**Guided-movement exoskeleton for children, in its own stand**

**Who and why**
- Therapists who work with children with cerebral palsy, about 20 kg.
- The device guides both legs, and both arms with them, through slow stored exercises. The child moves its own limbs; a helper holds the child and stays in reach.
- For supervised demonstration and research, not sale as a medical device.

**Fit**
- Hip to knee 240 to 260 mm, knee to ankle 250 to 270 mm, upper arm 240 to 260 mm.
- Trunk up to 130 mm deep, hips up to 240 mm wide, thigh up to 350 mm round.

**Movement**
- Hip 40° forward, 15° back; knee 80°; ankle 15° each way.
- Shoulder 80° forward, 50° outward; elbow 120°.
- Share of the limb carried: 0.3 kg at each foot, 0.2 kg at each forearm.

**Loads**
- 100 N down on one foot support, when a child steps on it.
- 26 N sideways at one foot.

**Muscle stimulation**
- Two channels, up to 20 mA each through up to 1.9 kΩ, for pads with 2 mm pin plugs.

**Use and safety**
- Dry rooms. 25 minutes' exercise without mains.
- One action by the helper stops movement and stimulation.
- No place in a joint where a finger is caught.

**Size and mass**
- Stand with arms hanging, leads aside: 1,300 mm high, 800 wide, 600 deep.
- At most 11 kg, so that one person moves it.

**Volume, cost and maker**
- Two a year.
- Parts and materials under US$1,500 each.
- The maker is a small mechatronics workshop with machine tools, welding, sheet work, plastics printing and electronics benches. Outside firms offer casting, moulding, machining, composites, sewing and circuit boards.

The designer's answer:

**Who carries the machine**

A 20 kg child can't wear a machine of several kilograms, and the drives aren't asked to carry the child. So the stand carries the exoskeleton, which hangs in it. The child stands in front of a torso plate, between two legs, with an arm at each side.

The drives are sized for the mechanism plus the stated share of the limb. A wholly passive leg is outside their task.

**Motors on the limbs**

There are six axes a side: shoulder outward, shoulder forward, elbow, hip, knee and ankle. I could put the motors on the stand and pull cords, but little is gained. A 79 g servo at the knee and a 68 g one at the ankle ask (0.079 × 0.24 + 0.068 × 0.50) × 9.81 × sin 40° = 0.33 N m of a hip 40° forward. Cords for twelve axes would add friction and many parts. Industrial gearmotors would eat the budget, so I buy hobby servos with their gears, output bearings and position control inside.

I rate a servo steadily at a third of its stall torque. A 3.9 N m unit then gives 1.3 N m. At a hip 40° forward the foot's payload alone asks 0.3 × 9.81 × 0.554 × sin 40° = 1.05 N m, and the two lower servos another 0.33. That is over the limit before any structure is counted, so one small type won't do everywhere. I use three:

- Hips: 11.8 N m stalled, 3.9 steady. Needed: about 3.1 at 45°, and 3.3 with the longest links.
- Knees and both shoulder axes: 6.9 stalled, 2.3 steady. Needed: about 1.9 at the knee (2.1 at its longest) and 1.7 at the shoulder.
- Elbows and ankles: 3.9 stalled, 1.3 steady. Needed: under 0.4.

The needs are estimates, to be checked by measuring current.

The two smaller types share a 40 × 20 mm case, so ten joints share one holder. The 65 × 30 hip case gets its own, with its length running backward.

**A fork held on both sides**

A fork hung on the horn alone would load the servo's shaft with every sideways push. Each fork therefore has a 624 ball bearing opposite the horn. At the hip, 26 N on the foot gives 26 × 0.554 = 14.4 N m. Over the 71.5 mm between horn and bearing that is about 200 N on each. The bearing's static rating is near 290 N; what the servo's shaft bears is to be tested.

A mechanical stop between open faces would catch fingers. Instead a 5 mm spring pin in the holder runs in a blind groove inside the horn's cheek, and meets its ends 1.5° beyond the working range. A stalled hip presses on it with 11.8 / 0.028 = 421 N, or 24 MPa on 5 × 3.5 mm of PETG. Solid PETG yields near 45 MPa, so a brief stall looks bearable along the layers, but not generous; it is to be tried.

At two machines a year no mould pays. Holders, forks and sockets are printed in PETG, and the direction of printing is part of each shape. Forks lie on their sides, so that the layers follow the U. Bearing seats are bored and pin holes drilled afterwards. A hip link stands on its flange, so its 27 mm post bends across the layers; it gets thick walls and a blended root.

**Links that follow the child**

The links are 16 × 1 mm aluminium tubes. Carbon tube is lighter, but dearer, and a row of cross holes suits it badly. A hip at stall puts at most 11.8 N m into the tube. With holes in the stretched wall its section modulus is about 121 mm³, so it sees 98 MPa, well below the 170 MPa at which 6063-T6 yields.

In thigh, shank and upper arm, holes every 10 mm let the tube slide in both its sockets. In each socket an index screw keys it and three screws clamp it. These links set 20 mm longer or shorter. When thigh and shank together pass 510 mm, the hanger arms move from under the top bar to on top of it, which lifts everything 30 mm.

Each cuff has a carrier that holds the limb 50 mm from the tube, beyond the 46 mm that the joints and their screws reach. The legs bolt to a 16 × 1.5 mm pelvis bar at one of three widths.

**A stand that is light and narrow**

Two side wings of 15 mm aluminium box section are joined by crossbars. A welded steel frame would be stiffer, but heavier and slow to change. The robot hangs forward of the main posts, and with all limbs raised gives each about 10 N m. Over the 500 mm above the wing, a 15 × 15 × 1.5 post would lean 7 mm. At 15 × 30 × 1.5 it leans about 1 mm, so main posts and top bar get the deeper section.

The wings are filled with 1 mm polycarbonate, milled because a laser chars it: 0.21 kg a side against 0.48 kg in aluminium. Aluminium corner plates, bolted and riveted through it, join the bars.

**Power, stopping and stimulation**

A 7.4 V, 5.3 Ah pack hangs behind the waist. At an estimated 10 A it lasts 5.3 / 10 = 0.53 h. All servos stalled would draw 60 A, so the pack has a 40 A fuse and each limb a 15 A fuse and its own relay. The controller watches every servo's current and cuts the power on overload.

A latching button on the wired hand controller drops the relays. This shorts the servo rails, so that the motors brake, and cuts the pads' supply. A broken lead does the same. The stimulator works from 45 V; 20 mA through 1.9 kΩ needs 38.

Servo leads run outside the links, with a loop at each joint that they cross. All but the two servos that swing the arms outward have a plug under a tie, and can be changed without opening the electronics box. The stronger servos have different plugs, so a weak one can't take their place.

**Order of assembly**

Wings first, then crossbars and top bar. Joints are built on the bench: standoff into holder, servo centred under power, fork slid over, idler screw, stop pin. Tubes and cuffs follow at the child's lengths. Spine, arms, beams, electronics and pelvis go on the torso plate, then legs and battery. The robot is hung, the leads are plugged in, and the box's lid closes last.

**Against the brief**

- Leg and arm lengths: met. Thigh and upper arm set from 230 to 270 mm, shank from 240 to 280; the longest pair asked for, 530 mm, needs the raised hanger.
- Trunk: met; 75 mm lies between the leg plane and the panel's screw heads, against half of 130.
- Hips: met, 273 mm between the joints at the middle width.
- Thigh: met, the strap closes on 390 mm.
- Ranges: met with the links at their middle lengths. Hip −20 to 45°, knee 90°, ankle ±20°, shoulder 90° and 60°, elbow 120°. At other lengths the feet's room at the crossbars is to be tested. An arm doesn't swing back past the hanging pose, for the hip link stands behind it; the brief asks for no more.
- Payloads: to be tested; the estimates lie within the steady ratings, the knee's 2.1 of 2.3 N m only just. If it measures more, it needs a stronger servo.
- 100 N on a foot support: missed. I expect the plate's edge to reach the floor at 70 to 100 N. Well before 100 N, the wing panel's rear inside corner and the torso plate would pass the stress I'd accept in acrylic for lasting load. Both are polycarbonate, which cracks less readily, but at 1 and 2 mm I don't count on them: the thickness for 100 N must still be worked out, and may add mass.
- 26 N sideways: to be tested; the hip link's root has little to spare. It sees about 8 MPa across the layers, whose strength must be measured on bars printed upright.
- Stimulation and 25 minutes' running: to be tested. The pack can give 5.3 / (25 / 60) = 12.7 A for that time, which leaves 2.7 A for the brakes called for next, but only when new. At four fifths of its charge it gives 10.2 A, so the pack must be sized again with the brakes.
- Stop: missed by arms and legs, the pads' cut-off to be tested. A raised arm still sinks in about a second. If it could swing 20° back, its cuff would strike the hip link, so the shoulder's groove ends 1.5° behind the hanging pose. That takes 11 of the 18 mm between them, and an elbow pressed on its own stop takes another 4. The 3 mm left are little with a child's arm in the cuff, and are to be tried with the dummy arm. A raised leg sinks too: hip and knee bear 3.1 / 11.8 = 26% and 1.9 / 6.9 = 28% of their stall torque, the shoulder 1.7 / 6.9 = 25%. Brakes that close when the power drops must hold every joint that sinks until the helper lowers the limb for a restart.
- Fingers: missed. The stops are enclosed, and the elbow's groove ends at 121.5°, for at 140° the elbow would close on its holder. But at every joint the 10 mm between fork and holder narrows to under 7 as it turns, for the fork's base lies 36 mm from the axis and the holder's corner 29.5. Soft covers must close the gaps at all joints.
- Dry rooms: met; paint, zinc and plastics suit them, and the box's open vents ask for no more.
- Size: met, 1,154 mm high with the hanger raised, 704 wide over the bolts, 543 deep.
- Mass: about 9.2 kg by adding up the pieces, to be weighed. Brakes, covers, thicker plates, angle sensors and any larger pack or servo have the other 1.8 kg to share.
- Cost: not costed; all parts, with every change called for here, must be priced against US$1,500 before release. Hobby servos, stock sections, and printing and laser work without tooling serve it.

The small footprint means that about 20 N forward at the shoulders tips the stand, so the helper stays. In use the top bar must be latched to a wall, by brackets worked out for a child who falls forward. I accept some weak spots. The hips can't lift a passive leg through their whole range. The controller can't read joint angles, so it restarts from the hanging pose, one limb at a time. This one stays open: a limb that isn't hanging would jerk there at full speed, so the joints need angle sensors, read before a relay closes. Frame bolts must be only snug, or they dent the box section.

None of the changes called for above is in the model that follows. They hold up its release until they are made, and tried with 100 N on a foot support and with a dummy arm and leg.

design.py (build123d, millimetres) builds the pieces and their assembly, and ends with product, the parts list, where each made piece names the folder of its shop programs. Its other words: bodies: what moves as one, the first standing still; joins: how the copies of a body hold; joints: a tree, each at 0 in the pose drawn; flexible: thin and springy; stops: copies that meet at the end of a range; cables: drawn only; order: each copy with the way it comes from, and how far; show: about six seconds of the product at work; set: formed after fitting; yearly: how many are made in a year; spec: the ratings, loads, sizes and flows of such a product; drives: what moves each axis; tools: tool points with their payload. Part 1 of 4:

FILE: design.py
import math

from build123d import *

# Left and right are as seen from the front. The legs hang in the plane y = 0, where the child stands with its back to the torso.
# The servos guide limbs that the child moves itself. They lift no passive leg, and the frame neither carries nor catches a child: a helper does.

# ---------------------------------------------------------------- general
M2_HOLE, M3_HOLE, M3_CLOSE, M3_SINK, M4_HOLE, M4_CLOSE = 2.4, 3.4, 3.2, 6.72, 4.5, 4.3
M4_TRAP, M4_NUT_H = 7.3, 5  # a pocket across the flats of a lock nut
WASHER_T, LARGE_WASHER_T = 0.8, 1
INSERT_HOLE, INSERT_DEPTH = 5, 7.5  # M4 x 6 heat-set insert
PILOT_29, PILOT_35 = 2.3, 2.8  # for tapping screws
RIVET_HOLE, PIN_D, PIN_L, PIN_WALL = 4.1, 5, 24, 0.6  # 4 mm blind rivet, and ISO 8751 coiled spring pin, the light kind for plastics
LEAD_IN = 0.6
ACRYLIC, WING_T, PLATE_T = 3, 1, 1.5  # acrylic sheet, the wings' polycarbonate, and aluminium sheet
SIDES = {"left": -1, "right": 1}

# ---------------------------------------------------------------- frame
BOX, BOX_WALL, WING_WALL = 15, 1.5, 1  # aluminium box section; wings and crossbars have the thinner wall
POST_DEEP = 30  # main posts and top bar bear the robot's overhang, 10 N m a side with all limbs raised
CROSSBAR = 650
WING_X = CROSSBAR / 2 + BOX / 2
FRONT_Y, MID_Y, POST_Y, REAR_Y = -120, 115, 245, 405  # centres of the uprights
POST_FRONT, POST_BACK = POST_Y - POST_DEEP / 2, POST_Y + POST_DEEP / 2
NEAR_WALL = (POST_DEEP - BOX) / 2  # bolts through the wide faces lie beside a wall, this far off the middle
FRONT_POST, REAR_POST, MID_POST, MAIN_POST = 190, 230, 390, 900
FLOOR_RAIL = REAR_Y - FRONT_Y + BOX
LOW_RAIL = FLOOR_RAIL - BOX
TOP_RAIL = POST_FRONT - MID_Y + BOX / 2
TOP_BAR = CROSSBAR + 2 * BOX
LOW_TOP = FRONT_POST + 2 * BOX  # top of the wing's low box
WING_TOP = LOW_TOP + MID_POST + BOX
POST_TOP = LOW_TOP + MAIN_POST
FLOOR_BAR_Y, REAR_BAR_Z, MID_BAR_Z = 150, 206, 603  # centres of the crossbars; the feet clear them at any angles of hip, knee and ankle
PLATE_THROUGH, PLATE_BUTT, PLATE_EDGE = (7.5, 30), (28, 44), 6.5  # a corner plate's holes along its two bars, from where their axes cross
END_PLUG_HEAD, END_PLUG_IN, END_PLUG_PRESS = 1.5, 10, 0.06  # the ribs are 0.5 over as sold, and drawn folded
CAP_HEAD, CAP_IN, CAP_PLAY = 1.6, 14, 0.4
ANGLE_LEG, ANGLE_WALL, ANGLE_BOLT = 20, 3, 13
GUSSET, GUSSET_BOLT = 70, 45
GUSSET_RIVETS = (20, 33)  # along each leg of a back gusset
PANEL_LIFT = 1  # the frame stands on its rails, clear of the panels' edges
PANEL_INSIDE_R = 25  # keeps a crack from starting in a panel's inside corners
MAIN_SPARES, MID_SPARES, FRONT_SPARE, BAR_SPARE = (640, 660, 680), (200, 210, 250), 65, 30  # spare holes, from a post's foot or a bar's end
TORSO_Y = 140  # the spine stands this far behind the hips, so that a trunk 140 deep has room before the console
HANGER_X, HANGER_FRONT = 135, TORSO_Y + 15
HANGER_ARM = POST_BACK + END_PLUG_IN - HANGER_FRONT
HANGER_BOLTS = (-10, 10)  # their washers lie over the top bar's walls; for long legs the arms are bolted on top of it, 30 higher
DROP_Y, DROP_NUT = (32, 80), 9  # behind the spine
LEAD_HANGER_X, LEAD_HANGER_W, LEAD_HANGER_H, LEAD_HANGER_EYE = 80, 22, 26, 16
KEY_ACCESS = 7.5  # in the top bar's upper wall, for the lead hangers' screws

# ---------------------------------------------------------------- axes
SHOULDER_Z, ABDUCTION_X, ARM_X = 1047, 202, 245
ARM_Y, ABDUCTION_Y = -70, 45  # the arms' plane, where the forearms' cuffs hang clear of the hips, and the abduction joints behind the spine
ARM_LEAN = 2.5  # the arms hang this far inward
UPPER_ARM, THIGH, SHANK = 250, 250, 260
PELVIS_Z, HIP_Z, LEG_X = 707, 590, 180
KNEE_Z = HIP_Z - THIGH
ANKLE_Z = KNEE_Z - SHANK
RANGES = {"shoulder abduction": (0, 60 + ARM_LEAN), "shoulder flexion": (0, 90), "elbow": (0, 120), "hip": (-20, 45), "knee": (0, 90), "ankle": (-20, 20)}

# ---------------------------------------------------------------- servos: the standard 40 x 20 case, and the large 65 x 30 one
# axis: from the case's nearer end; up, down, lead: its top, its bottom and its lead, from the ears' underside; pitch, row: of the ears' holes
STANDARD = {"long": 40.4, "wide": 20, "axis": 10.1, "up": 10, "down": 26.7, "floor": 2.7, "lead": 22.7, "ears": 54.5, "ear": 2.5, "pitch": 49.5, "row": 10,
            "collar": 13, "spline": 5.9, "teeth": 25, "hub": 8.8, "horn": 20, "circle": 14, "screws": 4}
LARGE = {"long": 65, "wide": 30, "axis": 15, "up": 14, "down": 34, "floor": 7, "lead": 24, "ears": 83, "ear": 4, "pitch": 75, "row": 17,
         "collar": 18, "spline": 8, "teeth": 18, "hub": 12, "horn": 24, "circle": 18, "screws": 6}
EAR_HOLE, COLLAR_H, SPLINE_H, HORN_T, HORN_UP = 4.4, 1.6, 3.8, 4, 7  # the last from the case's top to the horn's face
SERVOS = {  # at 7.4 V: N m and amperes stalled, and degrees a second running free
    "Servo": STANDARD | {"stall": 3.9, "amps": 4, "speed": 300},
    "Strong servo": STANDARD | {"stall": 6.9, "amps": 5, "speed": 220},
    "Hip servo": LARGE | {"stall": 11.8, "amps": 7, "speed": 180},
}
JOINT_SERVOS = {"shoulder abduction": "Strong servo", "shoulder flexion": "Strong servo", "elbow": "Servo", "hip": "Hip servo", "knee": "Strong servo", "ankle": "Servo"}
SERVO_MID, HIP_MID = (size["long"] / 2 - size["axis"] for size in (STANDARD, LARGE))  # from the axis to the middle of the case

# ---------------------------------------------------------------- joint: x along the axis, the horn at -x, z toward the parent link
JOINT_HALF = 14  # half the depth of the fork, and from the axis to the holder's front
SEAT_X, SPINE_X, POCKET_X, WALL_X = -9, 7, 18.5, 28  # ears' seat, back of the spine, end of the pocket, idler wall
POCKET_HALF, POCKET_PLAY = 10.4, 0.3
BACK_X, BACK_Y, BACK_LOW, BACK_TOP = (-23, 10), 21, -17, 45  # the wall behind the servo, which holds the stop pin
VENT_X, VENT_Z = (3, 13), (17, 29)  # its window on the servo's aluminium case
HOLDER_TIP, BAND_LOW, BAND_HIGH, HOLDER_TOP = -26, -19, 18, 56
COVER_TOP, COVER_BOLT_Z, COVER_BOLT_X = 36, -15.5, (3, 23.5)
COVER_LIP, COVER_RIB, COVER_RIB_Z = 2.4, 1.6, (-9, 28)
EAR_SCREWS = [(j * STANDARD["row"] / 2, SERVO_MID + i * STANDARD["pitch"] / 2) for i in (-1, 1) for j in (-1, 1)]
LEAD_X = SEAT_X + STANDARD["lead"]
FLANGE_HALF, FLANGE_T, FLANGE_BOLT = 29, 6, 24
PILOT_D, PILOT_H = 15.9, 2.5
CHEEK, CHEEK_TOP, CHEEK_CUT, WEB, FOLD_CUT = 7, 33, 8, 8, 5.5
IDLER_X, IDLER_L, IDLER_FLATS, IDLER_PRESS = 24, 15, 7, 0.1  # a hexagon standoff M4 x 15, pressed into the holder
IDLER_BOSS, IDLER_RIB, IDLER_GAP, IDLER_WAY = 13, 9, 0.6, 9  # its boss on a rib, the gap from there to the cheek, and its groove in the cheek
BEARING_BORE, BEARING_D, BEARING_W, BEARING_LIP, BEARING_PRESS = 4, 13, 5, 10.5, 0.08  # 624 ball bearing
HORN_X, HIP_HORN_X = (SEAT_X - size["up"] - HORN_UP for size in (STANDARD, LARGE))
FORK_X0, FORK_X1 = HORN_X - CHEEK, IDLER_X + IDLER_L + BEARING_W
FORK_IN, FORK_OUT = 36, 46  # from the axis to the base's two faces
HORN_ACCESS, HORN_WASHER_T = 7, PLATE_T
CRADLE_D, HIP_CRADLE_D, CRADLE_H, CRADLE_PLAY = 25, 27.5, 1.5, 0.2  # the half ring that centres a fork on its horn
# A joint's stop is a pin in the holder's back wall. Its tip runs in a blind groove inside the horn's cheek, too narrow for a child's finger.
STOP_R, STOP_HIGH, STOP_LOW, STOP_PLAY = 19, 56, 124, 1.5  # the pin's circle, its two holes in degrees from z, and degrees beyond each end of the range
HIP_STOP_R, HIP_STOP = 28, 40
GROOVE_W, GROOVE_DEEP, GROOVE_RIM, PIN_WAY, PUNCH_HOLE = 6, 4, 2, 5.8, 4.2
STOP_IN = GROOVE_DEEP - 0.5
FORKS = {  # its joint, its turn on the holder as drawn, the way it turns about x, and the hole of its stop pin
    "Hip fork": ("hip", 0, -1, HIP_STOP),
    "Knee fork": ("knee", 0, -1, STOP_LOW),
    "Ankle fork": ("ankle", 0, -1, STOP_HIGH),
    "Elbow fork": ("elbow", 0, -1, STOP_LOW),
    **{f"{side.title()} shoulder fork": ("shoulder flexion", 90 * s, -s, STOP_HIGH if s > 0 else STOP_LOW) for side, s in SIDES.items()},
    **{f"{side.title()} yoke": ("shoulder abduction", -ARM_LEAN, 1, STOP_HIGH) for side in SIDES},
}
CHEEKS = {kind: (HORN_X, CRADLE_D, STOP_R) for kind in FORKS} | {"Hip fork": (HIP_HORN_X, HIP_CRADLE_D, HIP_STOP_R)}

# ---------------------------------------------------------------- hip: its large servo lies in the holder with its length backward, along +y
HIP_FRONT, HIP_TAIL, HIP_HALF = -25, 60, -BAND_LOW
HIP_POCKET_X, HIP_WALL_X = 25.4, 29
HIP_PIN_Y, HIP_PIN_X, HIP_PIN_TOP = (8, 28), -27, 31  # the block over the servo, which holds the stop pin
HIP_IDLER_L = 12  # a hexagon standoff M4 x 12
HIP_IDLER_X = IDLER_X + IDLER_L - HIP_IDLER_L
HIP_EAR_SCREWS = [(HIP_MID + i * LARGE["pitch"] / 2, j * LARGE["row"] / 2) for i in (-1, 1) for j in (-1, 1)]
HIP_LEAD_X, HIP_LEAD_WAY, HIP_LEAD_GROOVE = SEAT_X + LARGE["lead"], 8, 3.5
HIP_COVER_T, HIP_COVER_LOW, HIP_COVER_SPOT, HIP_TONGUE = 3.6, -9, 7, 2

# ---------------------------------------------------------------- links
TUBE_D, TUBE_WALL, TUBE_SEAT = 16, 1, 4
CLAMP_BORE, SLEEVE_D, SLIT = 16.2, 25, 2  # bore and slit
SOCKET_H, LUG_Z, LUG_OUT, LUG_R, LUG_HALF = 44, (14, 27, 40), 14.5, 4, 6
SOCKET_ROOT, SOCKET_ROOT_H = 6, 10  # blend from flange to sleeve or hip post, where the limb bends the layers apart
# A tube slides in both its sockets and is keyed by a screw through one of its row of holes: so a link is set 20 longer or shorter, and a cuff up or down.
INDEX_PITCH, INDEX_Z, INDEX_HALF, INDEX_SPOT = 10, 34, 11.2, 8
TUBE_END = TUBE_SEAT + INDEX_PITCH  # in the middle one of its three places
TIE_Z, HIP_TIE_Y, SHOULDER_TIE_Y, TIE_ROOM = 20.5, 70, 165, 3.2
PLUG_L, PLUG_T, PLUG_Y, PLUG_BELOW = 24, 4, 15.5, 17  # the plug hangs on its leads under the tie
POWER_PLUG = (12, 5.2)  # MR30
LEG_TIE_TURN = 45  # a leg's plugs hang beside the index screws' nuts
SHORT_TUBE = THIGH - FORK_OUT - HOLDER_TOP - 2 * TUBE_END
SHANK_TUBE = SHANK - FORK_OUT - HOLDER_TOP - 2 * TUBE_END
SHOULDER_LINK = TORSO_Y + ABDUCTION_Y - FORK_X1 - HOLDER_TOP - ARM_Y
PELVIS_BAR, PELVIS_WALL = 530, 1.5
HIP_DROP = PELVIS_Z - HIP_Z - HOLDER_TOP
HIP_POST, HIP_BEND, HIP_COLLAR, HIP_LUG = 27, 20, 32, 19
HIP_RIB, HIP_RIB_Z = (33, 6), (25, 37, 49)  # on both flanks, so that left and right are one piece
COLLAR_L, COLLAR_BOLT, PELVIS_COLLAR, PELVIS_LUG = 38, 10, 28, 18
CROSS_HALF, CROSS_SPOT, WIDTH_STEP = 13, 11, 10  # the cross bolts that take the hips' torque
SPIGOT_H = 12  # of the pelvis clamp, in the spine's foot
TONGUE_T, TONGUE_TOP, WAIST_TRAP = 12, 78, 7
FOOT_BAR_T, FOOT_BAR_IN, FOOT_BOLT_X, FOOT_BOLT_Y = 5, 72, 56, 7.5
FOOT_X, FOOT_W, TOE, HEEL, FOOT_T = 47, 90, 75, 60, 2.5
TOE_R, HEEL_R, EDGE_R = 44, 25, 8

# ---------------------------------------------------------------- cuffs: the origin is on the tube's axis, at the carrier's screw; +x points to the limb
CARRIER_H, CARRIER_HALF, CARRIER_D, CARRIER_ARM = 14, 14, 23, 9
STAND_OFF, SADDLE_W, SADDLE_T = 45, 32, 4  # saddle and pad keep the limb 50 from the tube, beyond the forks and their screws
STRAP_T, STRAP_BACK, STRAP_KNEE, STRAP_FLAT = 2, 16, 6, 14
STRAP_GAP = 0.1  # between hook and loop
PAD_T, PAD_GAP = 5, 4
# span: between the oval's two centres; slack: from saddle to pad; tail: each end's length beyond the pad
LEG_CUFF = {"radius": 27, "span": 36, "slack": 5, "strap": 30, "wide": 60, "narrow": 36, "tail": 3}
THIGH_CUFF = LEG_CUFF | {"tail": 35}  # let out, it closes on a thigh of 390 mm
ARM_CUFF = {"radius": 17, "span": 34, "slack": 0.5, "strap": 45, "wide": 62, "narrow": 56, "tail": 3}
LINKS = {  # each tube's length, and its cuff: the screw's distance below the joint, the droop, strap, pad and sizes
    "Link tube": (SHORT_TUBE, 130, 5, "Arm strap", "Arm pad", ARM_CUFF),
    "Thigh tube": (SHORT_TUBE, 120, 18, "Thigh strap", "Leg pad", THIGH_CUFF),
    "Shank tube": (SHANK_TUBE, 130, 28, "Leg strap", "Leg pad", LEG_CUFF),
}

# ---------------------------------------------------------------- torso: y is counted from the spine
TORSO_T, TORSO_LOW, TORSO_BEND, TORSO_TOP = 2, 722, 988, 1090  # spine and beams bear the limbs
TORSO_HALF, WAIST_HALF = 147, 108
TORSO_BACK = -BOX / 2
TORSO_FRONT = TORSO_BACK - TORSO_T
FOOT_BOLT_LINE, FOOT_BOLT_STEP = 119, 33  # the outriggers' three bolts
BEAM_Z, WAIST_BOLT_Z = (SHOULDER_Z - FOOT_BOLT_STEP, SHOULDER_Z + FOOT_BOLT_STEP), 763
SPINE_LOW = TORSO_LOW
SPINE, BEAM = BEAM_Z[1] + BOX / 2 - SPINE_LOW, 270
OUTRIGGER_H, OUTRIGGER_FOOT, OUTRIGGER_WEB, OUTRIGGER_TIP = 49, (108, 140, 41), 127, 163
OUTRIGGER_X = ABDUCTION_X - HOLDER_TOP
YOKE_SEAT, YOKE_HOLES = ARM_X - ABDUCTION_X, ((-20, 17), (20, 17))
DROP = POST_TOP - BOX - SHOULDER_Z - OUTRIGGER_H / 2
CLIP_SCREW_X, CLIP_SCREW_Z, CLIP_LEAD_X, CLIP_T, CLIP_WAY = 151, 5, 158, 8, (6, 2.8)
CONSOLE_Z, CONSOLE_W, CONSOLE_H, CONSOLE_D, CONSOLE_WALL = 985, 118, 82, 50, 3
CONSOLE_BOLT, CONSOLE_LEAD_X, PAD_LEAD_X = BEAM_Z[0] - CONSOLE_Z, -47, 33
CONSOLE_WINDOW, CONSOLE_WINDOW_X = (36, 62), 28  # two in its floor, which the torso plate closes
CONSOLE_SLOT, CONSOLE_LEAD_UP = 4.6, 9  # open to the rim, so that the face goes on with its lead
FACE_W, FACE_H = CONSOLE_W - CONSOLE_WALL - 0.4, CONSOLE_H - CONSOLE_WALL - 0.4
FACE_SUNK, FACE_BOSS = 18, 8  # the display panel takes the child's back, and the switch's lever ends 4.5 behind its front
FACE_SCREWS = [(-51.5, -33.5), (51.5, 33.5)]
PANEL_W, PANEL_H, PANEL_CUT, PANEL_R, WINDOW_W, WINDOW_H = 214, 130, (40, 46), 6, 110, 74
PANEL_POSTS, PANEL_SPARE = [(-82, 43), (74, -7)], (-52, -43)
LCD_AT, LCD_HOLES, LCD_WINDOW, LCD_SPACER = (7, 12), (75, 31), (68, 18), 8  # 1602 module
LCD_SCREWS = [(LCD_AT[0] + i * LCD_HOLES[0] / 2, LCD_AT[1] + j * LCD_HOLES[1] / 2) for i in (-1, 1) for j in (-1, 1)]
BUTTONS, BUTTON_HOLE, BUTTON_DEEP = [(-14, -20), (14, -20)], 16.2, 19
TOGGLE_AT, TOGGLE_HOLE, TOGGLE_DEEP, LAMP_AT, LAMP_HOLE = (-47, 1), 6.2, 13.9, (-48, 18), 3.1
ELECTRODE, ELECTRODE_R, ELECTRODE_PITCH, ELECTRODE_AT, ELECTRODE_TURN = 42, 10, 46, (30, 886), -35
ELECTRODE_T, ELECTRODE_RIDGE = 2, (6, 22, 1.7)  # its lead's end lies under a ridge in the foam
PAD_PLUG_D, PAD_PLUG_L = 4.5, 49  # a 2 mm pin in a pad's socket
PAD_PLUGS_HANGING = [(70, -160, 14), (100, -115, 14)]  # about the console's middle, and out from the plate
PAD_PLUGS_STOWED = [(-6, -55, 33), (-6, -55, 26)]  # behind the display panel
PAD_TURNS, PAD_TURN_PITCH = 2.5, 5.5  # 1.2 m of the pads' lead is wound round the console, and reaches the shanks
PACK = (138, 47, 25)  # 2S hard-case lithium pack
TRAY_X0, TRAY_X1, TRAY_Z, TRAY_WALL, TRAY_DEEP = -136, 22, 751, 3, 22
TRAY_SCREWS, TRAY_STRAP_X = [(15, TRAY_Z - 14), (15, TRAY_Z + 14)], -60
THERMISTOR, THERMISTOR_X = (25, 4, 0.6), -4  # sunk in the tray's floor, against the pack
TRAY_WINDOW, TRAY_RELIEF = (80, 30), 6  # in its floor, under the pack's middle and round the waist bolt's tip
TRAY_HALF = PACK[1] / 2 + 0.3
FUSE_HOLDER, FUSE_LEAD, FUSE_AT = (32, 36, 14), 5, (47, 33)  # its leads run along y, this far from its side
SHELF_X, SHELF_T, FUSE_TIE_X = 70, 5, 60

# ---------------------------------------------------------------- electronics box, as seen from behind
CASE_Z, CASE_W, CASE_H, CASE_D, CASE_RIM = 930, 180, 260, 60, 5
CASE_T, DECK_T = 1.5, 2  # walls and lid; the deck bears the boards, and is of the thicker sheet
CASE_POSTS = [(i * 79, j * 119) for i in (-1, 1) for j in (-1, 1)]
TAB, TAB_PLAY, SIDE_TAB, END_TAB = 20, 0.2, 100, 74
ARM_SLOT, LEG_SLOT, SLOT_PINCH, SLOT_UP = 60, -80, 1, 42  # a grommet is pushed down its slot, leads and all, and springs open at the end
BATTERY_SLOT_X, USB_SLOT_X, PADS_SLOT_X, CONSOLE_SLOT_X, HANDSET_SLOT_X = -45, -58, -35, 42, 58
GROMMETS, GROMMET_LIP = {"Grommet": (12, 8), "Small grommet": (8, 5)}, 2  # hole and bore
BUNDLES = {"Lead tie": (4, "Small grommet"), "Bundle tie": (6.4, "Grommet"), "Battery tie": (8, "Grommet")}  # across the leads, and their grommet
CASE_LEADS = {"side": {ARM_SLOT: "Bundle tie", LEG_SLOT: "Bundle tie"}, "bottom": {BATTERY_SLOT_X: "Battery tie"},
              "top": {USB_SLOT_X: "Lead tie", PADS_SLOT_X: "Lead tie", CONSOLE_SLOT_X: "Lead tie", HANDSET_SLOT_X: "Lead tie"}}
MAIN_SWITCH_AT, VENT_Y, VENT_PITCH = (-55, 75), -70, 12
BOARD_T, BOARD_POST, BOARD_HOLE, BOARD_R = 1.6, 10, 3.2, 3
CONTROL_AT, CONTROL_SIZE = (0, -44), (140, 140)
CONTROL_HOLES = [(i * x, y) for i in (-1, 1) for x, y in ((32, -65), (65, 44), (32, 65))]
LIMB_COLUMNS = {"right arm": -48, "right leg": -16, "left leg": 16, "left arm": 48}
HEADER_Y, HEADER_PITCH = 10, 10
HEADER_ROWS = {"arm": ("elbow", "shoulder flexion", "shoulder abduction"), "leg": ("hip", "knee", "ankle")}
CONTROL_PLUGS = {"battery": (0, -60), "switch": (-60, 63), "thermistor": (-46, 63), "stimulator": (0, 63), "keys": (52, 63), "usb": (-34, 48)}
STIMULATOR_AT, STIMULATOR_SIZE = (0, 74), (140, 70)
STIMULATOR_HOLES = [(i * x, y) for i in (-1, 1) for x, y in ((30, -30), (65, 30))]
STIMULATOR_PLUGS = {"supply": (0, -28), "console": (42, 28), "pads": (-35, 28)}

# ---------------------------------------------------------------- hand controller
HANDSET_AT = (-520, -100, 0)  # laid down beside the frame
HANDSET_W, HANDSET_L, HANDSET_H, HANDSET_R = 105, 96, 40, 4
HANDSET_WALL, HANDSET_LID = 2, 3
END_PLATE_W, END_PLATE_H, END_PLATE_IN = 92, 11, 1.5
KEY_H, KEY_SUNK, KEY_DISH = 12, 0.6, 2  # the keys lie under the lid's top, in dishes, safe from a knock
KEYPAD_AT, KEYPAD_SIZE, KEYPAD_Z = (0, -15), (76, 50), HANDSET_H + HANDSET_LID - KEY_SUNK - KEY_H - BOARD_T
KEYPAD_HOLES = [(i * 33, j * 20) for i in (-1, 1) for j in (-1, 1)]
KEYS, KEY_HOLE, KEY_PINS = [(i * 14, j * 12) for i in (-1, 1) for j in (-1, 1)], 7.6, (12.5, 5)
KEYPAD_PLUGS, TERMINAL_PITCH = {"lead": (32, 0), "stop": (-30, 0)}, 2.54
STOP_AT, GLAND_HOLE, HANDSET_GLAND_Z, HANDSET_SCREW_Z = (0, 28), 12.4, 16, KEYPAD_Z - 4.4
HANDSET_PLUG_AT, HANDSET_PLUG = (-400, -20, 0), (12, 40, 11)

X, Y, Z = Vector(1, 0, 0), Vector(0, 1, 0), Vector(0, 0, 1)
UP, DOWN = (Align.CENTER, Align.CENTER, Align.MIN), (Align.CENTER, Align.CENTER, Align.MAX)


# ================================================================ features
def facing(at, way, x=None):
    """A place whose z points along way."""
    return Plane(at, x_dir=x, z_dir=way).location


def bore(at, way, d, depth, lead=0):
    """A hole from a face that looks along way, with a lead-in if wanted."""
    with Locations(facing(at, way)):
        Cylinder(d / 2, depth, align=DOWN, mode=Mode.SUBTRACT)
        if lead:
            Cone(d / 2, d / 2 + lead, lead, align=DOWN, mode=Mode.SUBTRACT)


def hex_pocket(at, way, corner, across_flats, depth):
    """In a face that looks along way."""
    with BuildSketch(Plane(at, x_dir=corner, z_dir=way)) as pocket:
        RegularPolygon(across_flats / 2, 6, major_radius=False)
    extrude(pocket.sketch, -depth, mode=Mode.SUBTRACT)


def cross_hole(at, way):
    """For a bolt through a collar and the pelvis bar, spot-faced at both ends."""
    bore(at + way * CROSS_HALF, way, M4_CLOSE, 2 * CROSS_HALF)
    for s in (-1, 1):
        bore(at + way * (s * 2 * CROSS_HALF), s * way, CROSS_SPOT, CROSS_HALF)


def block(xs, ys, zs, mode=Mode.ADD):
    """A box between two values on each axis."""
    with Locations((min(xs), min(ys), min(zs))):
        Box(*(abs(b - a) for a, b in (xs, ys, zs)), align=Align.MIN, mode=mode)


def pilot(at, way):
    """The spigot that centres a flange."""
    with Locations(facing(at, way)):
        Cone(PILOT_D / 2, PILOT_D / 2 - PILOT_H + LEAD_IN, PILOT_H, align=UP)


def pilot_seat():
    """Takes a pilot, in a flange that lies on z = 0."""
    Cone(CLAMP_BORE / 2, CLAMP_BORE / 2 - PILOT_H, PILOT_H + LEAD_IN, align=UP, mode=Mode.SUBTRACT)


def profile(plane, points):
    with BuildSketch(plane) as sketch:
        with BuildLine():
            Polyline(*points, close=True)
        make_face()
    return sketch.sketch


def flange():
    """The two-bolt flange at the foot of a socket."""
    with BuildSketch() as sketch:
        RectangleRounded(2 * FLANGE_HALF, 2 * JOINT_HALF, 8)
        with GridLocations(2 * FLANGE_BOLT, 0, 2, 1):
            Circle(M4_HOLE / 2, mode=Mode.SUBTRACT)
    return sketch.sketch


def flanged_sleeve(height, d=SLEEVE_D):
    """A flange on z = 0, blended into its sleeve by an arc that runs out without a notch."""
    foot, run_out = (d / 2 + SOCKET_ROOT, FLANGE_T), (d / 2, FLANGE_T + SOCKET_ROOT_H)
    with BuildPart() as sleeve:
        with BuildSketch(Plane.XZ):
            with BuildLine():
                Polyline(foot, (0, FLANGE_T), (0, height), (d / 2, height), run_out)
                TangentArc(run_out, foot, tangent=(0, -1))
            make_face()
        revolve(axis=Axis.Z)
        extrude(flange(), height, mode=Mode.INTERSECT)
        extrude(flange(), FLANGE_T)
    return sleeve.part


# ================================================================ frame
FLOOR_Z, LOW_Z, TOP_Z = BOX / 2, LOW_TOP - BOX / 2, WING_TOP - BOX / 2  # the rails' axes
WING_RAILS = {"Floor rail": (FRONT_Y - BOX / 2, FLOOR_Z), "Low rail": (FRONT_Y - BOX / 2, LOW_Z), "Top rail": (MID_Y - BOX / 2, TOP_Z)}
WING_POSTS = {"Front post": (FRONT_Y, BOX), "Rear post": (REAR_Y, BOX), "Mid post": (MID_Y, LOW_TOP), "Main post": (POST_Y, LOW_TOP)}
WING_CORNERS = [  # each has a plate: the bar that runs through and the bar that butts on it, with their ways from there
    (Vector(0, FRONT_Y, FLOOR_Z), "Floor rail", Y, "Front post", Z),
    (Vector(0, REAR_Y, FLOOR_Z), "Floor rail", -Y, "Rear post", Z),
    (Vector(0, FRONT_Y, LOW_Z), "Low rail", Y, "Front post", -Z),
    (Vector(0, REAR_Y, LOW_Z), "Rear post", -Z, "Low rail", -Y),
    (Vector(0, MID_Y, LOW_Z), "Low rail", Y, "Mid post", Z),
    (Vector(0, POST_Y - NEAR_WALL, LOW_Z), "Low rail", -Y, "Main post", Z),
    (Vector(0, MID_Y, TOP_Z), "Top rail", Y, "Mid post", -Z),
    (Vector(0, POST_Y - NEAR_WALL, TOP_Z), "Main post", -Z, "Top rail", -Y),
]
CROSSBARS = [  # the piece, the wing's bar that it meets and where, and the side on which its angles lie
    ("Crossbar", "Floor rail", Vector(0, FLOOR_BAR_Y, FLOOR_Z), Y),
    ("Crossbar", "Rear post", Vector(0, REAR_Y, REAR_BAR_Z), Z),
    ("Mid crossbar", "Main post", Vector(0, POST_Y + NEAR_WALL, MID_BAR_Z), Z),
]
# A plate has one bolt, clear of the bar's end plug, unless a crossbar ends there, and blind rivets in its other holes
PLATE_BOLTS = [(bar, at + way * PLATE_THROUGH[-1]) for at, bar, way, *_ in WING_CORNERS if bar != "Rear post"]
PLATE_RIVETS = [hole for at, bar, way, other, other_way in WING_CORNERS
                for hole in [(bar, at + way * d) for d in PLATE_THROUGH] + [(other, at + other_way * d) for d in PLATE_BUTT] if hole not in PLATE_BOLTS]
ANGLE_BOLTS = [(bar, at + side * (BOX / 2 + ANGLE_BOLT)) for _, bar, at, side in CROSSBARS]


def on_bar(name, holes=PLATE_BOLTS + ANGLE_BOLTS):
    """Those of a wing's holes that lie in this bar, as its own (x, z)."""
    return [(at.Y - WING_RAILS[bar][0], 0) if bar in WING_RAILS else (at.Z - WING_POSTS[bar][1], at.Y - WING_POSTS[bar][0]) for bar, at in holes if bar == name]


def both_ends(length, *distances):
    return sorted(p for d in distances for p in (d, length - d))


def centred(places):
    return [(x, 0) for x in places]


ACCESS_HOLES = {"Top bar": both_ends(TOP_BAR, TOP_BAR / 2 - LEAD_HANGER_X)}  # through the wall at -y only
BACK_RIVETS = {"Top bar": both_ends(TOP_BAR, *[BOX / 2 + d for d in GUSSET_RIVETS]), "Main post": [MAIN_POST + BOX / 2 - d for d in GUSSET_RIVETS]}  # at +z only
BARS = {  # length, depth along z, wall, bolt holes across y as (x, z), bolt holes across z; each bar lies along x from 0
    "Floor rail": (FLOOR_RAIL, BOX, WING_WALL, on_bar("Floor rail"), []),
    "Low rail": (LOW_RAIL, BOX, WING_WALL, on_bar("Low rail"), [POST_BACK + ANGLE_BOLT - WING_RAILS["Low rail"][0]]),
    "Top rail": (TOP_RAIL, BOX, WING_WALL, on_bar("Top rail"), []),
    "Front post": (FRONT_POST, BOX, WING_WALL, [], [FRONT_SPARE]),
    "Rear post": (REAR_POST, BOX, WING_WALL, on_bar("Rear post"), []),
    "Mid post": (MID_POST, BOX, WING_WALL, [], MID_SPARES),
    "Main post": (MAIN_POST, POST_DEEP, BOX_WALL, on_bar("Main post"), [ANGLE_BOLT, *MAIN_SPARES, MAIN_POST + BOX / 2 - GUSSET_BOLT]),
    "Crossbar": (CROSSBAR, BOX, WING_WALL, [], both_ends(CROSSBAR, ANGLE_BOLT)),
    "Mid crossbar": (CROSSBAR, BOX, WING_WALL, centred([CROSSBAR / 2, *both_ends(CROSSBAR, BAR_SPARE)]), both_ends(CROSSBAR, ANGLE_BOLT)),
    "Top bar": (TOP_BAR, POST_DEEP, BOX_WALL, [(x, z) for x in both_ends(TOP_BAR, TOP_BAR / 2 - HANGER_X) for z in HANGER_BOLTS] + centred(ACCESS_HOLES["Top bar"]),
                both_ends(TOP_BAR, BOX / 2, BOX / 2 + GUSSET_BOLT)),
    "Hanger arm": (HANGER_ARM, BOX, BOX_WALL, [], [y - HANGER_FRONT for y in (*[TORSO_Y + y for y in DROP_Y], *[POST_Y + y for y in HANGER_BOLTS])]),
    "Hanger drop": (DROP, BOX, BOX_WALL, [], []),
    "Spine": (SPINE, BOX, BOX_WALL, [], [z - SPINE_LOW for z in (WAIST_BOLT_Z, CONSOLE_Z - CONSOLE_BOLT, *BEAM_Z)]),
    "Shoulder beam": (BEAM, BOX, BOX_WALL, centred(BEAM / 2 + i * FOOT_BOLT_LINE for i in (-1, 0, 1)), []),
}


def bar_holes(name):
    """Each hole's size, its place on a face, the way that face looks, and its depth."""
    _, deep, wall, across_y, across_z = BARS[name]
    outer = BOX if name == "Main post" else wall  # the other bars are turned over for the other wing
    return ([(KEY_ACCESS, (x, -BOX / 2, 0), -Y, wall) for x in ACCESS_HOLES.get(name, [])]
            + [(M4_CLOSE, (x, BOX / 2, z), Y, BOX) for x, z in across_y] + [(M4_CLOSE, (x, 0, deep / 2), Z, deep) for x in across_z]
            + [(RIVET_HOLE, (x, BOX / 2, z), Y, outer) for x, z in on_bar(name, PLATE_RIVETS)]
            + [(RIVET_HOLE, (x, 0, deep / 2), Z, wall) for x in BACK_RIVETS.get(name, [])])


def box_bar(name):
    length, deep, wall, *_ = BARS[name]
    with BuildPart() as bar:
        with BuildSketch(Plane.YZ):
            Rectangle(BOX, deep)
            Rectangle(BOX - 2 * wall, deep - 2 * wall, mode=Mode.SUBTRACT)
        extrude(amount=length)
        for d, at, way, depth in bar_holes(name):
            bore(at, way, d, depth)
    return bar.part


def make_floor_rail():
    return box_bar("Floor rail")


def make_low_rail():
    return box_bar("Low rail")


def make_top_rail():
    return box_bar("Top rail")


def make_front_post():
    return box_bar("Front post")


def make_rear_post():
    return box_bar("Rear post")


def make_mid_post():
    return box_bar("Mid post")


def make_main_post():
    return box_bar("Main post")


def make_crossbar():
    return box_bar("Crossbar")


def make_mid_crossbar():
    return box_bar("Mid crossbar")


def make_top_bar():
    return box_bar("Top bar")


def make_hanger_arm():
    return box_bar("Hanger arm")


def make_hanger_drop():
    return box_bar("Hanger drop")


def make_spine():
    return box_bar("Spine")


def make_shoulder_beam():
    return box_bar("Shoulder beam")


def make_corner_angle():
    with BuildPart() as angle:
        with BuildSketch():
            Rectangle(ANGLE_LEG, ANGLE_WALL, align=Align.MIN)
            Rectangle(ANGLE_WALL, ANGLE_LEG, align=Align.MIN)
        extrude(amount=BOX / 2, both=True)
        bore((ANGLE_BOLT, ANGLE_WALL, 0), Y, M4_HOLE, ANGLE_WALL)
        bore((ANGLE_WALL, ANGLE_BOLT, 0), X, M4_HOLE, ANGLE_WALL)
    return angle.part


def make_wing_panel():
    """An inverted T; its x is the frame's y."""
    front, mid, rear = FRONT_Y - BOX / 2, MID_Y - BOX / 2, REAR_Y + BOX / 2
    rear_top = BOX + REAR_POST
    corners = {(front, PANEL_LIFT): 3, (rear, PANEL_LIFT): 3, (rear, rear_top): 3, (POST_Y, rear_top): PANEL_INSIDE_R,
               (POST_Y, WING_TOP): 3, (mid, WING_TOP): 3, (mid, LOW_TOP): PANEL_INSIDE_R, (front, LOW_TOP): 3}  # each with its radius
    with BuildPart() as panel:
        with BuildSketch() as outline:
            Polygon(*corners, align=None)
            for corner, radius in corners.items():
                fillet(outline.vertices().sort_by_distance(corner)[0], radius)
            with Locations(*[(at.Y, at.Z) for _, at in PLATE_BOLTS + PLATE_RIVETS + ANGLE_BOLTS[:2]]):
                Circle(M4_HOLE / 2, mode=Mode.SUBTRACT)
        extrude(amount=WING_T)
    return panel.part


def make_corner_plate():
    """Joins two bars of a wing through its panel, so that the polycarbonate only fills the frame."""
    long, high = PLATE_THROUGH[-1] + PLATE_EDGE + 1, PLATE_BUTT[-1] + PLATE_EDGE + 1
    with BuildPart() as plate:
        with BuildSketch() as outline:
            Polygon((-PLATE_EDGE, -PLATE_EDGE), (long, -PLATE_EDGE), (long, PLATE_EDGE), (PLATE_EDGE, PLATE_EDGE), (PLATE_EDGE, high), (-PLATE_EDGE, high), align=None)
            fillet(outline.vertices(), 4)
            with Locations(*[(d, 0) for d in PLATE_THROUGH], *[(0, d) for d in PLATE_BUTT]):
                Circle(RIVET_HOLE / 2, mode=Mode.SUBTRACT)
        extrude(amount=PLATE_T)
    return plate.part


def along_legs(*distances):
    """Places on a gusset, over the axes of post and top bar."""
    return [place for d in distances for place in ((BOX / 2 + d, BOX / 2), (BOX / 2, BOX / 2 + d))]


GUSSET_HOLES = [(BOX / 2, BOX / 2), *along_legs(GUSSET_BOLT)]


def gusset(thickness, holes):
    with BuildPart() as plate:
        with BuildSketch() as outline:
            Polygon((0, 0), (GUSSET + 2, 0), (0, GUSSET + 2), align=None)
            fillet(outline.vertices(), 1)
            for d, places in holes.items():
                with Locations(*places):
                    Circle(d / 2, mode=Mode.SUBTRACT)
        extrude(amount=thickness)
    return plate.part


def make_gusset():
    return gusset(ACRYLIC, {M4_HOLE: GUSSET_HOLES})


def make_back_gusset():
    """Ties the top bar down to the back of the post; its rivets fill their holes and keep the corner square."""
    return gusset(PLATE_T, {M4_CLOSE: GUSSET_HOLES, RIVET_HOLE: along_legs(*GUSSET_RIVETS)})


def bolted_cap(deep):
    """Closes a bar whose last bolt leaves no room for a ribbed plug; the bolt runs through it, along x."""
    with BuildPart() as cap:
        Box(deep, BOX, CAP_HEAD, align=UP)
        chamfer(cap.edges().group_by(Axis.Z)[-1], LEAD_IN)
        Box(deep - 2 * BOX_WALL - CAP_PLAY, BOX - 2 * BOX_WALL - CAP_PLAY, CAP_IN, align=DOWN)
        chamfer(cap.edges().group_by(Axis.Z)[0], LEAD_IN)
        bore((deep / 2, 0, -BOX / 2), X, M4_HOLE, deep)
    return cap.part


def make_top_bar_cap():
    return bolted_cap(POST_DEEP)


def make_spine_cap():
    return bolted_cap(BOX)


def make_lead_hanger():
    """Hangs under the top bar; a lead is pushed up through the throat into the eye."""
    with BuildPart() as hanger:
        with BuildSketch(Plane.XZ) as outline:
            Rectangle(LEAD_HANGER_W, LEAD_HANGER_H, align=(Align.CENTER, Align.MAX))
            fillet(outline.vertices(), 2)
            with Locations((0, -LEAD_HANGER_EYE)):
                Circle(4, mode=Mode.SUBTRACT)
            Polygon((-1.6, -LEAD_HANGER_EYE), (-1.6, -LEAD_HANGER_EYE - 5), (-4, -LEAD_HANGER_H), (4, -LEAD_HANGER_H), (1.6, -LEAD_HANGER_EYE - 5), (1.6, -LEAD_HANGER_EYE), align=None, mode=Mode.SUBTRACT)
        extrude(amount=BOX / 2, both=True)
        bore((0, 0, 0), Z, INSERT_HOLE, INSERT_DEPTH)
    return hanger.part


# ================================================================ joint
def stop_spot(x, degrees, radius=STOP_R):
    return Vector(x, 0, radius).rotate(Axis.X, -degrees)


def horn_screws(size):
    angles = [math.radians((i + 0.5) * 360 / size["screws"]) for i in range(size["screws"])]
    return [(size["circle"] / 2 * math.cos(a), size["circle"] / 2 * math.sin(a)) for a in angles]


def pin_holes(face, back, horn, degrees, radius):
    """A stop pin stands on a shoulder, and is driven out from behind."""
    shoulder = horn - STOP_IN + PIN_L
    return [(PIN_D, stop_spot(face, degrees, radius), -X, shoulder - face), (PUNCH_HOLE, stop_spot(back, degrees, radius), X, back - shoulder + 1)]


STOP_HOLES = [hole for degrees in (STOP_HIGH, STOP_LOW) for hole in pin_holes(BACK_X[0], WALL_X, HORN_X, degrees, STOP_R)]
HIP_STOP_HOLES = pin_holes(HIP_PIN_X, SPINE_X, HIP_HORN_X, HIP_STOP, HIP_STOP_R)


def idler_boss(pocket, wall, foot):
    """On a holder's far wall; the standoff is pressed into it down to foot."""
    boss = FORK_X1 - CHEEK - IDLER_GAP
    with BuildSketch(Plane.YZ.offset(wall)) as outline:
        Circle(IDLER_BOSS / 2)
        Rectangle(BACK_Y, IDLER_RIB, align=(Align.MIN, Align.CENTER))
    extrude(outline.sketch, boss - wall)
    hex_pocket((boss, 0, 0), X, Z, IDLER_FLATS - IDLER_PRESS, boss - foot)
    bore((boss, 0, 0), X, IDLER_FLATS + LEAD_IN, LEAD_IN, LEAD_IN)
    bore((foot, 0, 0), X, M3_HOLE, foot - pocket)  # to drive the standoff out

def make_servo_holder():
    """A cradle open to -y: the servo's ears seat on its spine, and the idler's standoff is pressed into a boss on its far wall."""
    under = HOLDER_TOP - FLANGE_T
    low, high = (SERVO_MID + s * (STANDARD["long"] / 2 + POCKET_PLAY) for s in (-1, 1))
    with BuildPart() as holder:
        extrude(profile(Plane.XZ.offset(JOINT_HALF), [(SEAT_X + 4, HOLDER_TIP), (SPINE_X - 4, HOLDER_TIP), (SPINE_X, HOLDER_TIP + 4), (SPINE_X, BAND_LOW), (WALL_X, BAND_LOW), (WALL_X, BAND_HIGH - 5),
                                   (WALL_X - 5, BAND_HIGH), (SPINE_X, BAND_HIGH), (SPINE_X, COVER_TOP + 4), (SPINE_X + 10, under), (FLANGE_HALF, under), (FLANGE_HALF, HOLDER_TOP),
                                   (-FLANGE_HALF, HOLDER_TOP), (-FLANGE_HALF, under), (SEAT_X - 8, under), (SEAT_X, under - 8), (SEAT_X, HOLDER_TIP + 4)]), JOINT_HALF + BACK_Y, dir=Y)
        chamfer(holder.edges().filter_by(Axis.Z).filter_by_position(Axis.Z, under, HOLDER_TOP), 4)
        pilot((0, 0, HOLDER_TOP), Z)
        left, right = BACK_X  # the back wall bears a push from the side, and slopes out to the idler's wall
        extrude(profile(Plane.XZ.offset(-POCKET_HALF), [(SEAT_X, BAND_LOW), (WALL_X, BAND_LOW), (WALL_X, BAND_HIGH - 5), (WALL_X - 5, BAND_HIGH), (right, BACK_TOP), (SEAT_X, BACK_TOP), (left, BACK_TOP + left - SEAT_X), (left, BACK_LOW)]),
                BACK_Y - POCKET_HALF, dir=Y)
        extrude(profile(Plane.YZ, [(BACK_Y, BAND_LOW), (BACK_Y, HOLDER_TIP), (BACK_Y + HOLDER_TIP - BAND_LOW, HOLDER_TIP)]), WALL_X, both=True, mode=Mode.SUBTRACT)  # keeps the gap to the fork's base open
        for d, at, way, depth in STOP_HOLES:
            bore(at, way, d, depth)
        block((SEAT_X, POCKET_X), (-JOINT_HALF, POCKET_HALF), (low, high), Mode.SUBTRACT)  # servo pocket
        block((SPINE_X, POCKET_X), (-JOINT_HALF, POCKET_HALF), (BAND_LOW, low), Mode.SUBTRACT)  # the lead's way
        lip = COVER_TOP + POCKET_PLAY
        extrude(profile(Plane.YZ, [(-JOINT_HALF, HOLDER_TIP), (-POCKET_HALF, HOLDER_TIP), (-POCKET_HALF, lip + COVER_LIP), (COVER_LIP - JOINT_HALF, lip + COVER_LIP), (-JOINT_HALF, lip)]),
                WALL_X, both=True, mode=Mode.SUBTRACT)  # the cover's seat and lip
        extrude(profile(Plane.YZ.offset(SEAT_X), [(-POCKET_HALF, low - LEAD_IN), (-POCKET_HALF + LEAD_IN, low), (-POCKET_HALF + LEAD_IN, high), (-POCKET_HALF, high + LEAD_IN)]), SPINE_X - SEAT_X, dir=X, mode=Mode.SUBTRACT)  # lead-in
        for y, z in EAR_SCREWS:
            bore((SEAT_X, y, z), -X, PILOT_35, 8)
        for x in COVER_BOLT_X:
            bore((x, BACK_Y, COVER_BOLT_Z), Y, M3_HOLE, JOINT_HALF + BACK_Y)
        for x in (-FLANGE_BOLT, FLANGE_BOLT):
            bore((x, 0, HOLDER_TOP), Z, M4_HOLE, FLANGE_T)
        block(VENT_X, (POCKET_HALF, BACK_Y), VENT_Z, Mode.SUBTRACT)
        idler_boss(POCKET_X, WALL_X, IDLER_X)
    return holder.part


def make_servo_cover():
    """Closes the cradle and ties the idler wall to the spine; its top slides under the holder's lip."""
    with BuildPart() as cover:
        extrude(profile(Plane.XZ.offset(POCKET_HALF), [(SEAT_X + 4, HOLDER_TIP), (SPINE_X - 4, HOLDER_TIP), (SPINE_X, HOLDER_TIP + 4), (SPINE_X, BAND_LOW), (WALL_X, BAND_LOW), (WALL_X, BAND_HIGH - 5),
                                                       (WALL_X - 5, BAND_HIGH), (SPINE_X, BAND_HIGH), (SPINE_X, COVER_TOP + COVER_LIP), (SEAT_X, COVER_TOP + COVER_LIP), (SEAT_X, HOLDER_TIP + 4)]), JOINT_HALF - POCKET_HALF, dir=-Y)
        chamfer(cover.edges().filter_by(Axis.X).group_by(Axis.Z)[-1].sort_by(Axis.Y)[0], COVER_LIP)
        block((SEAT_X, SPINE_X), (-JOINT_HALF - COVER_RIB, -JOINT_HALF), COVER_RIB_Z)
        chamfer(cover.edges().group_by(Axis.Y)[0], 1.2)
        for x in COVER_BOLT_X:
            bore((x, -JOINT_HALF, COVER_BOLT_Z), -Y, M3_HOLE, JOINT_HALF)
    return cover.part


def make_hip_holder():
    """The servo goes in from -x, until its ears seat on the spine. The spine runs back round it and leaves its aluminium middle in the air."""
    under, half = HOLDER_TOP - FLANGE_T, LARGE["wide"] / 2 + POCKET_PLAY
    front, rear = (HIP_MID + s * (LARGE["long"] / 2 + POCKET_PLAY) for s in (-1, 1))
    step = -JOINT_HALF - HIP_FRONT
    with BuildPart() as holder:
        extrude(profile(Plane.XZ.offset(-HIP_FRONT), [(SEAT_X + 4, HOLDER_TIP), (SPINE_X - 4, HOLDER_TIP), (SPINE_X, HOLDER_TIP + 4), (SPINE_X, -HIP_HALF), (HIP_WALL_X, -HIP_HALF), (HIP_WALL_X, HIP_HALF - 3),
                                                      (HIP_WALL_X - 3, HIP_HALF), (SPINE_X, HIP_HALF), (SPINE_X, COVER_TOP + 4), (SPINE_X + 10, under), (FLANGE_HALF, under), (FLANGE_HALF, HOLDER_TOP),
                                                      (-FLANGE_HALF, HOLDER_TOP), (-FLANGE_HALF, under), (SEAT_X - 8, under), (SEAT_X, under - 8), (SEAT_X, HOLDER_TIP + 4)]), BACK_Y - HIP_FRONT, dir=Y)
        extrude(profile(Plane.YZ, [(HIP_FRONT, HOLDER_TIP + step), (-JOINT_HALF, HOLDER_TIP), (JOINT_HALF, HOLDER_TIP), (BACK_Y, -HIP_HALF), (BACK_Y, HOLDER_TOP), (-JOINT_HALF, HOLDER_TOP),
                                   (-JOINT_HALF, HIP_HALF + step), (HIP_FRONT, HIP_HALF)]), FLANGE_HALF, both=True, mode=Mode.INTERSECT)  # keeps the gaps to the fork's base and the forearm's cuff open
        chamfer(holder.edges().filter_by(Axis.Z).filter_by_position(Axis.Z, under, HOLDER_TOP), 4)
        pilot((0, 0, HOLDER_TOP), Z)
        extrude(profile(Plane.YZ.offset(SEAT_X), [(BACK_Y, -HIP_HALF), (HIP_TAIL, -HIP_HALF), (HIP_TAIL, HIP_HALF), (HIP_PIN_Y[1], BACK_TOP), (BACK_Y, BACK_TOP)]), SPINE_X - SEAT_X, dir=X)
        chamfer(holder.edges().filter_by(Axis.X).group_by(Axis.Y)[-1], 2)
        extrude(profile(Plane.XZ.offset(-HIP_PIN_Y[0]), [(SEAT_X, half), (SEAT_X, BACK_TOP), (HIP_PIN_X, HIP_PIN_TOP), (HIP_PIN_X, half + LEAD_IN), (HIP_PIN_X + LEAD_IN, half)]), HIP_PIN_Y[1] - HIP_PIN_Y[0], dir=Y)
        for d, at, way, depth in HIP_STOP_HOLES:
            bore(at, way, d, depth)
        extrude(profile(Plane.XY, [(SEAT_X, front - LEAD_IN), (SEAT_X + LEAD_IN, front), (HIP_POCKET_X, front), (HIP_POCKET_X, rear), (SEAT_X + LEAD_IN, rear), (SEAT_X, rear + LEAD_IN)]),
                half, both=True, mode=Mode.SUBTRACT)  # servo pocket, with its lead-in
        left, right = HIP_LEAD_X - HIP_LEAD_WAY / 2, HIP_LEAD_X + HIP_LEAD_WAY / 2
        block((SEAT_X, left), (front - HIP_LEAD_GROOVE, front), (-HIP_LEAD_WAY / 2, HIP_LEAD_WAY / 2), Mode.SUBTRACT)  # the lead slides in along a groove
        block((left, right), (HIP_FRONT, front), (-HIP_LEAD_WAY / 2, HIP_HALF), Mode.SUBTRACT)  # and leaves upward, behind the cover
        for y, z in HIP_EAR_SCREWS:
            bore((SEAT_X, y, z), -X, PILOT_35, 10)
        for x in COVER_BOLT_X:
            bore((x, HIP_FRONT, 0), -Y, PILOT_29, front - HIP_FRONT)
        for x in (-FLANGE_BOLT, FLANGE_BOLT):
            bore((x, 0, HOLDER_TOP), Z, M4_HOLE, FLANGE_T)
        idler_boss(HIP_POCKET_X, HIP_WALL_X, HIP_IDLER_X)
    return holder.part


def make_hip_cover():
    """Closes the lead's way, in which its tongue stands, and ties the idler wall to the spine."""
    face, half = HIP_FRONT - HIP_COVER_T, (HIP_LEAD_WAY - POCKET_PLAY) / 2
    with BuildPart() as cover:
        block((SEAT_X, HIP_WALL_X), (face, HIP_FRONT), (HIP_COVER_LOW, HIP_HALF))
        chamfer(cover.edges().filter_by(Axis.Y).group_by(Axis.Z)[-1].sort_by(Axis.X)[-1], 3)
        block((SEAT_X, SPINE_X), (face - COVER_RIB, face), (HIP_COVER_LOW, HIP_HALF))
        chamfer(cover.edges().group_by(Axis.Y)[0], 1.2)
        extrude(profile(Plane.YZ.offset(HIP_LEAD_X), [(HIP_FRONT, -half), (HIP_FRONT + HIP_TONGUE, HIP_TONGUE - half), (HIP_FRONT + HIP_TONGUE, HIP_HALF), (HIP_FRONT, HIP_HALF)]), half, both=True)
        chamfer(cover.edges().filter_by(Axis.Z).group_by(Axis.Y)[-1], LEAD_IN)
        for x in COVER_BOLT_X:
            bore((x, face, 0), -Y, M3_HOLE, HIP_COVER_T)
        bore((COVER_BOLT_X[0], face - COVER_RIB, 0), -Y, HIP_COVER_SPOT, COVER_RIB)
    return cover.part


def stop_groove(kind):
    """The pin meets its two ends just beyond the joint's range."""
    joint, drawn, sense, hole = FORKS[kind]
    horn, _, radius = CHEEKS[kind]
    low, high = sorted(hole + drawn + sense * angle for angle in RANGES[joint])
    beyond = STOP_PLAY - math.degrees((GROOVE_W - PIN_D) / 2 / radius)
    with BuildSketch(Plane.YZ.offset(horn)) as groove:
        with BuildLine(mode=Mode.PRIVATE) as path:
            CenterArc((0, 0), radius, 90 - high - beyond, high - low + 2 * beyond)
        SlotArc(path.edge(), GROOVE_W)
    return groove.sketch


def fork_blank(kind, half):
    """The U of a fork or yoke: the horn's cradle and the stop's groove in one cheek, the idler's bearing seat in the other."""
    joint, drawn, _, hole = FORKS[kind]
    (horn, cradle, radius), size = CHEEKS[kind], SERVOS[JOINT_SERVOS[joint]]
    entry = -drawn  # horn and idler slide in along the holder
    outer, inner = horn - CHEEK, FORK_X1 - CHEEK
    cut = CHEEK_CUT * half / JOINT_HALF
    with BuildPart() as fork:
        extrude(profile(Plane.XZ, [(outer, CHEEK_TOP), (outer, -FORK_OUT), (FORK_X1, -FORK_OUT), (FORK_X1, CHEEK_TOP), (inner, CHEEK_TOP), (inner, WEB - FORK_IN),
                                   (inner - WEB, -FORK_IN), (horn + WEB, -FORK_IN), (horn, WEB - FORK_IN), (horn, CHEEK_TOP)]), half, both=True)
        chamfer(fork.edges().filter_by(Axis.X).group_by(Axis.Z)[-1], cut)
        for s in (-1, 1):  # lets the base fold up to the holder
            extrude(profile(Plane.YZ.offset(horn), [(s * half, -FORK_IN - FOLD_CUT), (s * half, WEB - FORK_IN), (s * (half - FOLD_CUT - WEB), WEB - FORK_IN)]), inner - horn, dir=X, mode=Mode.SUBTRACT)
        with BuildSketch(Plane.YZ.offset(outer)):
            Circle(radius + GROOVE_W / 2 + GROOVE_RIM)
            split(bisect_by=Plane.YZ)
        extrude(amount=CHEEK)
        extrude(stop_groove(kind), GROOVE_DEEP, dir=-X, mode=Mode.SUBTRACT)
        bore(stop_spot(outer, hole + drawn, radius), -X, PIN_WAY, CHEEK)  # the pin is driven in through it
        with BuildSketch(Plane.YZ.offset(horn)):
            Circle(cradle / 2)
            Circle((size["horn"] + CRADLE_PLAY) / 2, mode=Mode.SUBTRACT)
            Rectangle(cradle, cradle, rotation=entry, align=(Align.CENTER, Align.MIN), mode=Mode.SUBTRACT)
        extrude(amount=CRADLE_H)
        with BuildSketch(Plane.YZ.offset(inner)):
            Rectangle(IDLER_WAY, 2 * CHEEK_TOP, rotation=entry, align=(Align.CENTER, Align.MIN))
        extrude(amount=CHEEK - BEARING_W + 0.3, mode=Mode.SUBTRACT)
        bore((outer, 0, 0), -X, HORN_ACCESS, CHEEK)
        for y, z in horn_screws(size):
            bore((outer, y, z), -X, M3_HOLE, CHEEK)
        bore((FORK_X1, 0, 0), X, BEARING_D - BEARING_PRESS, BEARING_W, LEAD_IN)
        bore((FORK_X1, 0, 0), X, BEARING_LIP, CHEEK)
    return fork.part


def link_fork(kind):
    blank = fork_blank(kind, JOINT_HALF)
    with BuildPart() as fork:
        add(blank)
        chamfer(fork.edges().filter_by(Axis.Y).group_by(Axis.Z)[0], 3)
        pilot((0, 0, -FORK_OUT), -Z)
        for x in (-FLANGE_BOLT, FLANGE_BOLT):
            bore((x, 0, -FORK_OUT), -Z, INSERT_HOLE, INSERT_DEPTH)
    return fork.part


def make_hip_fork():
    return link_fork("Hip fork")


def make_knee_fork():
    return link_fork("Knee fork")


def make_ankle_fork():
    return link_fork("Ankle fork")


def make_elbow_fork():
    return link_fork("Elbow fork")


def make_left_shoulder_fork():
    return link_fork("Left shoulder fork")


def make_right_shoulder_fork():
    return link_fork("Right shoulder fork")


def shoulder_yoke(side):
    """A tall fork whose front cheek runs on outward and carries the shoulder link."""
    s, blank = SIDES[side], fork_blank(f"{side.title()} yoke", OUTRIGGER_H / 2)
    face, half = s * FORK_X1, OUTRIGGER_H / 2
    back = FORK_X1 - CHEEK if s > 0 else HORN_X
    end = -YOKE_SEAT - FLANGE_HALF - 1
    with BuildPart() as yoke:
        add(blank)
        block((face, back), (-half, half), (end, -YOKE_SEAT + FLANGE_HALF + 1))
        extrude(profile(Plane.XZ, [(back, -FORK_OUT), (back - s * 12, -FORK_OUT), (back, -FORK_OUT - 12)]), half, both=True)
        chamfer(yoke.edges().filter_by(Axis.X).group_by(Axis.Z)[0], 3)
        for y, z in YOKE_HOLES:
            bore((face, y, z), s * X, M3_HOLE, 2 * FORK_X1)
        bore((face, 0, -YOKE_SEAT), s * X, CLAMP_BORE, PILOT_H + 0.5)
        for z in (-YOKE_SEAT - FLANGE_BOLT, -YOKE_SEAT + FLANGE_BOLT):
            bore((face, 0, z), s * X, M4_HOLE, abs(face - back))
            bore((face - s * CHEEK, 0, z), s * X, 8.5, 2 * FORK_X1)  # for the screw's head and its key
    return yoke.part


def make_left_yoke():
    return shoulder_yoke("left")


def make_right_yoke():
    return shoulder_yoke("right")


def horn_washer(size):
    with BuildPart() as washer:
        with BuildSketch():
            Circle(size["horn"] / 2 + 1)
            Circle(HORN_ACCESS / 2, mode=Mode.SUBTRACT)
            with Locations(*horn_screws(size)):
                Circle(M3_HOLE / 2, mode=Mode.SUBTRACT)
        extrude(amount=HORN_WASHER_T)
    return washer.part


def make_horn_washer():
    return horn_washer(STANDARD)


def make_hip_horn_washer():
    return horn_washer(LARGE)
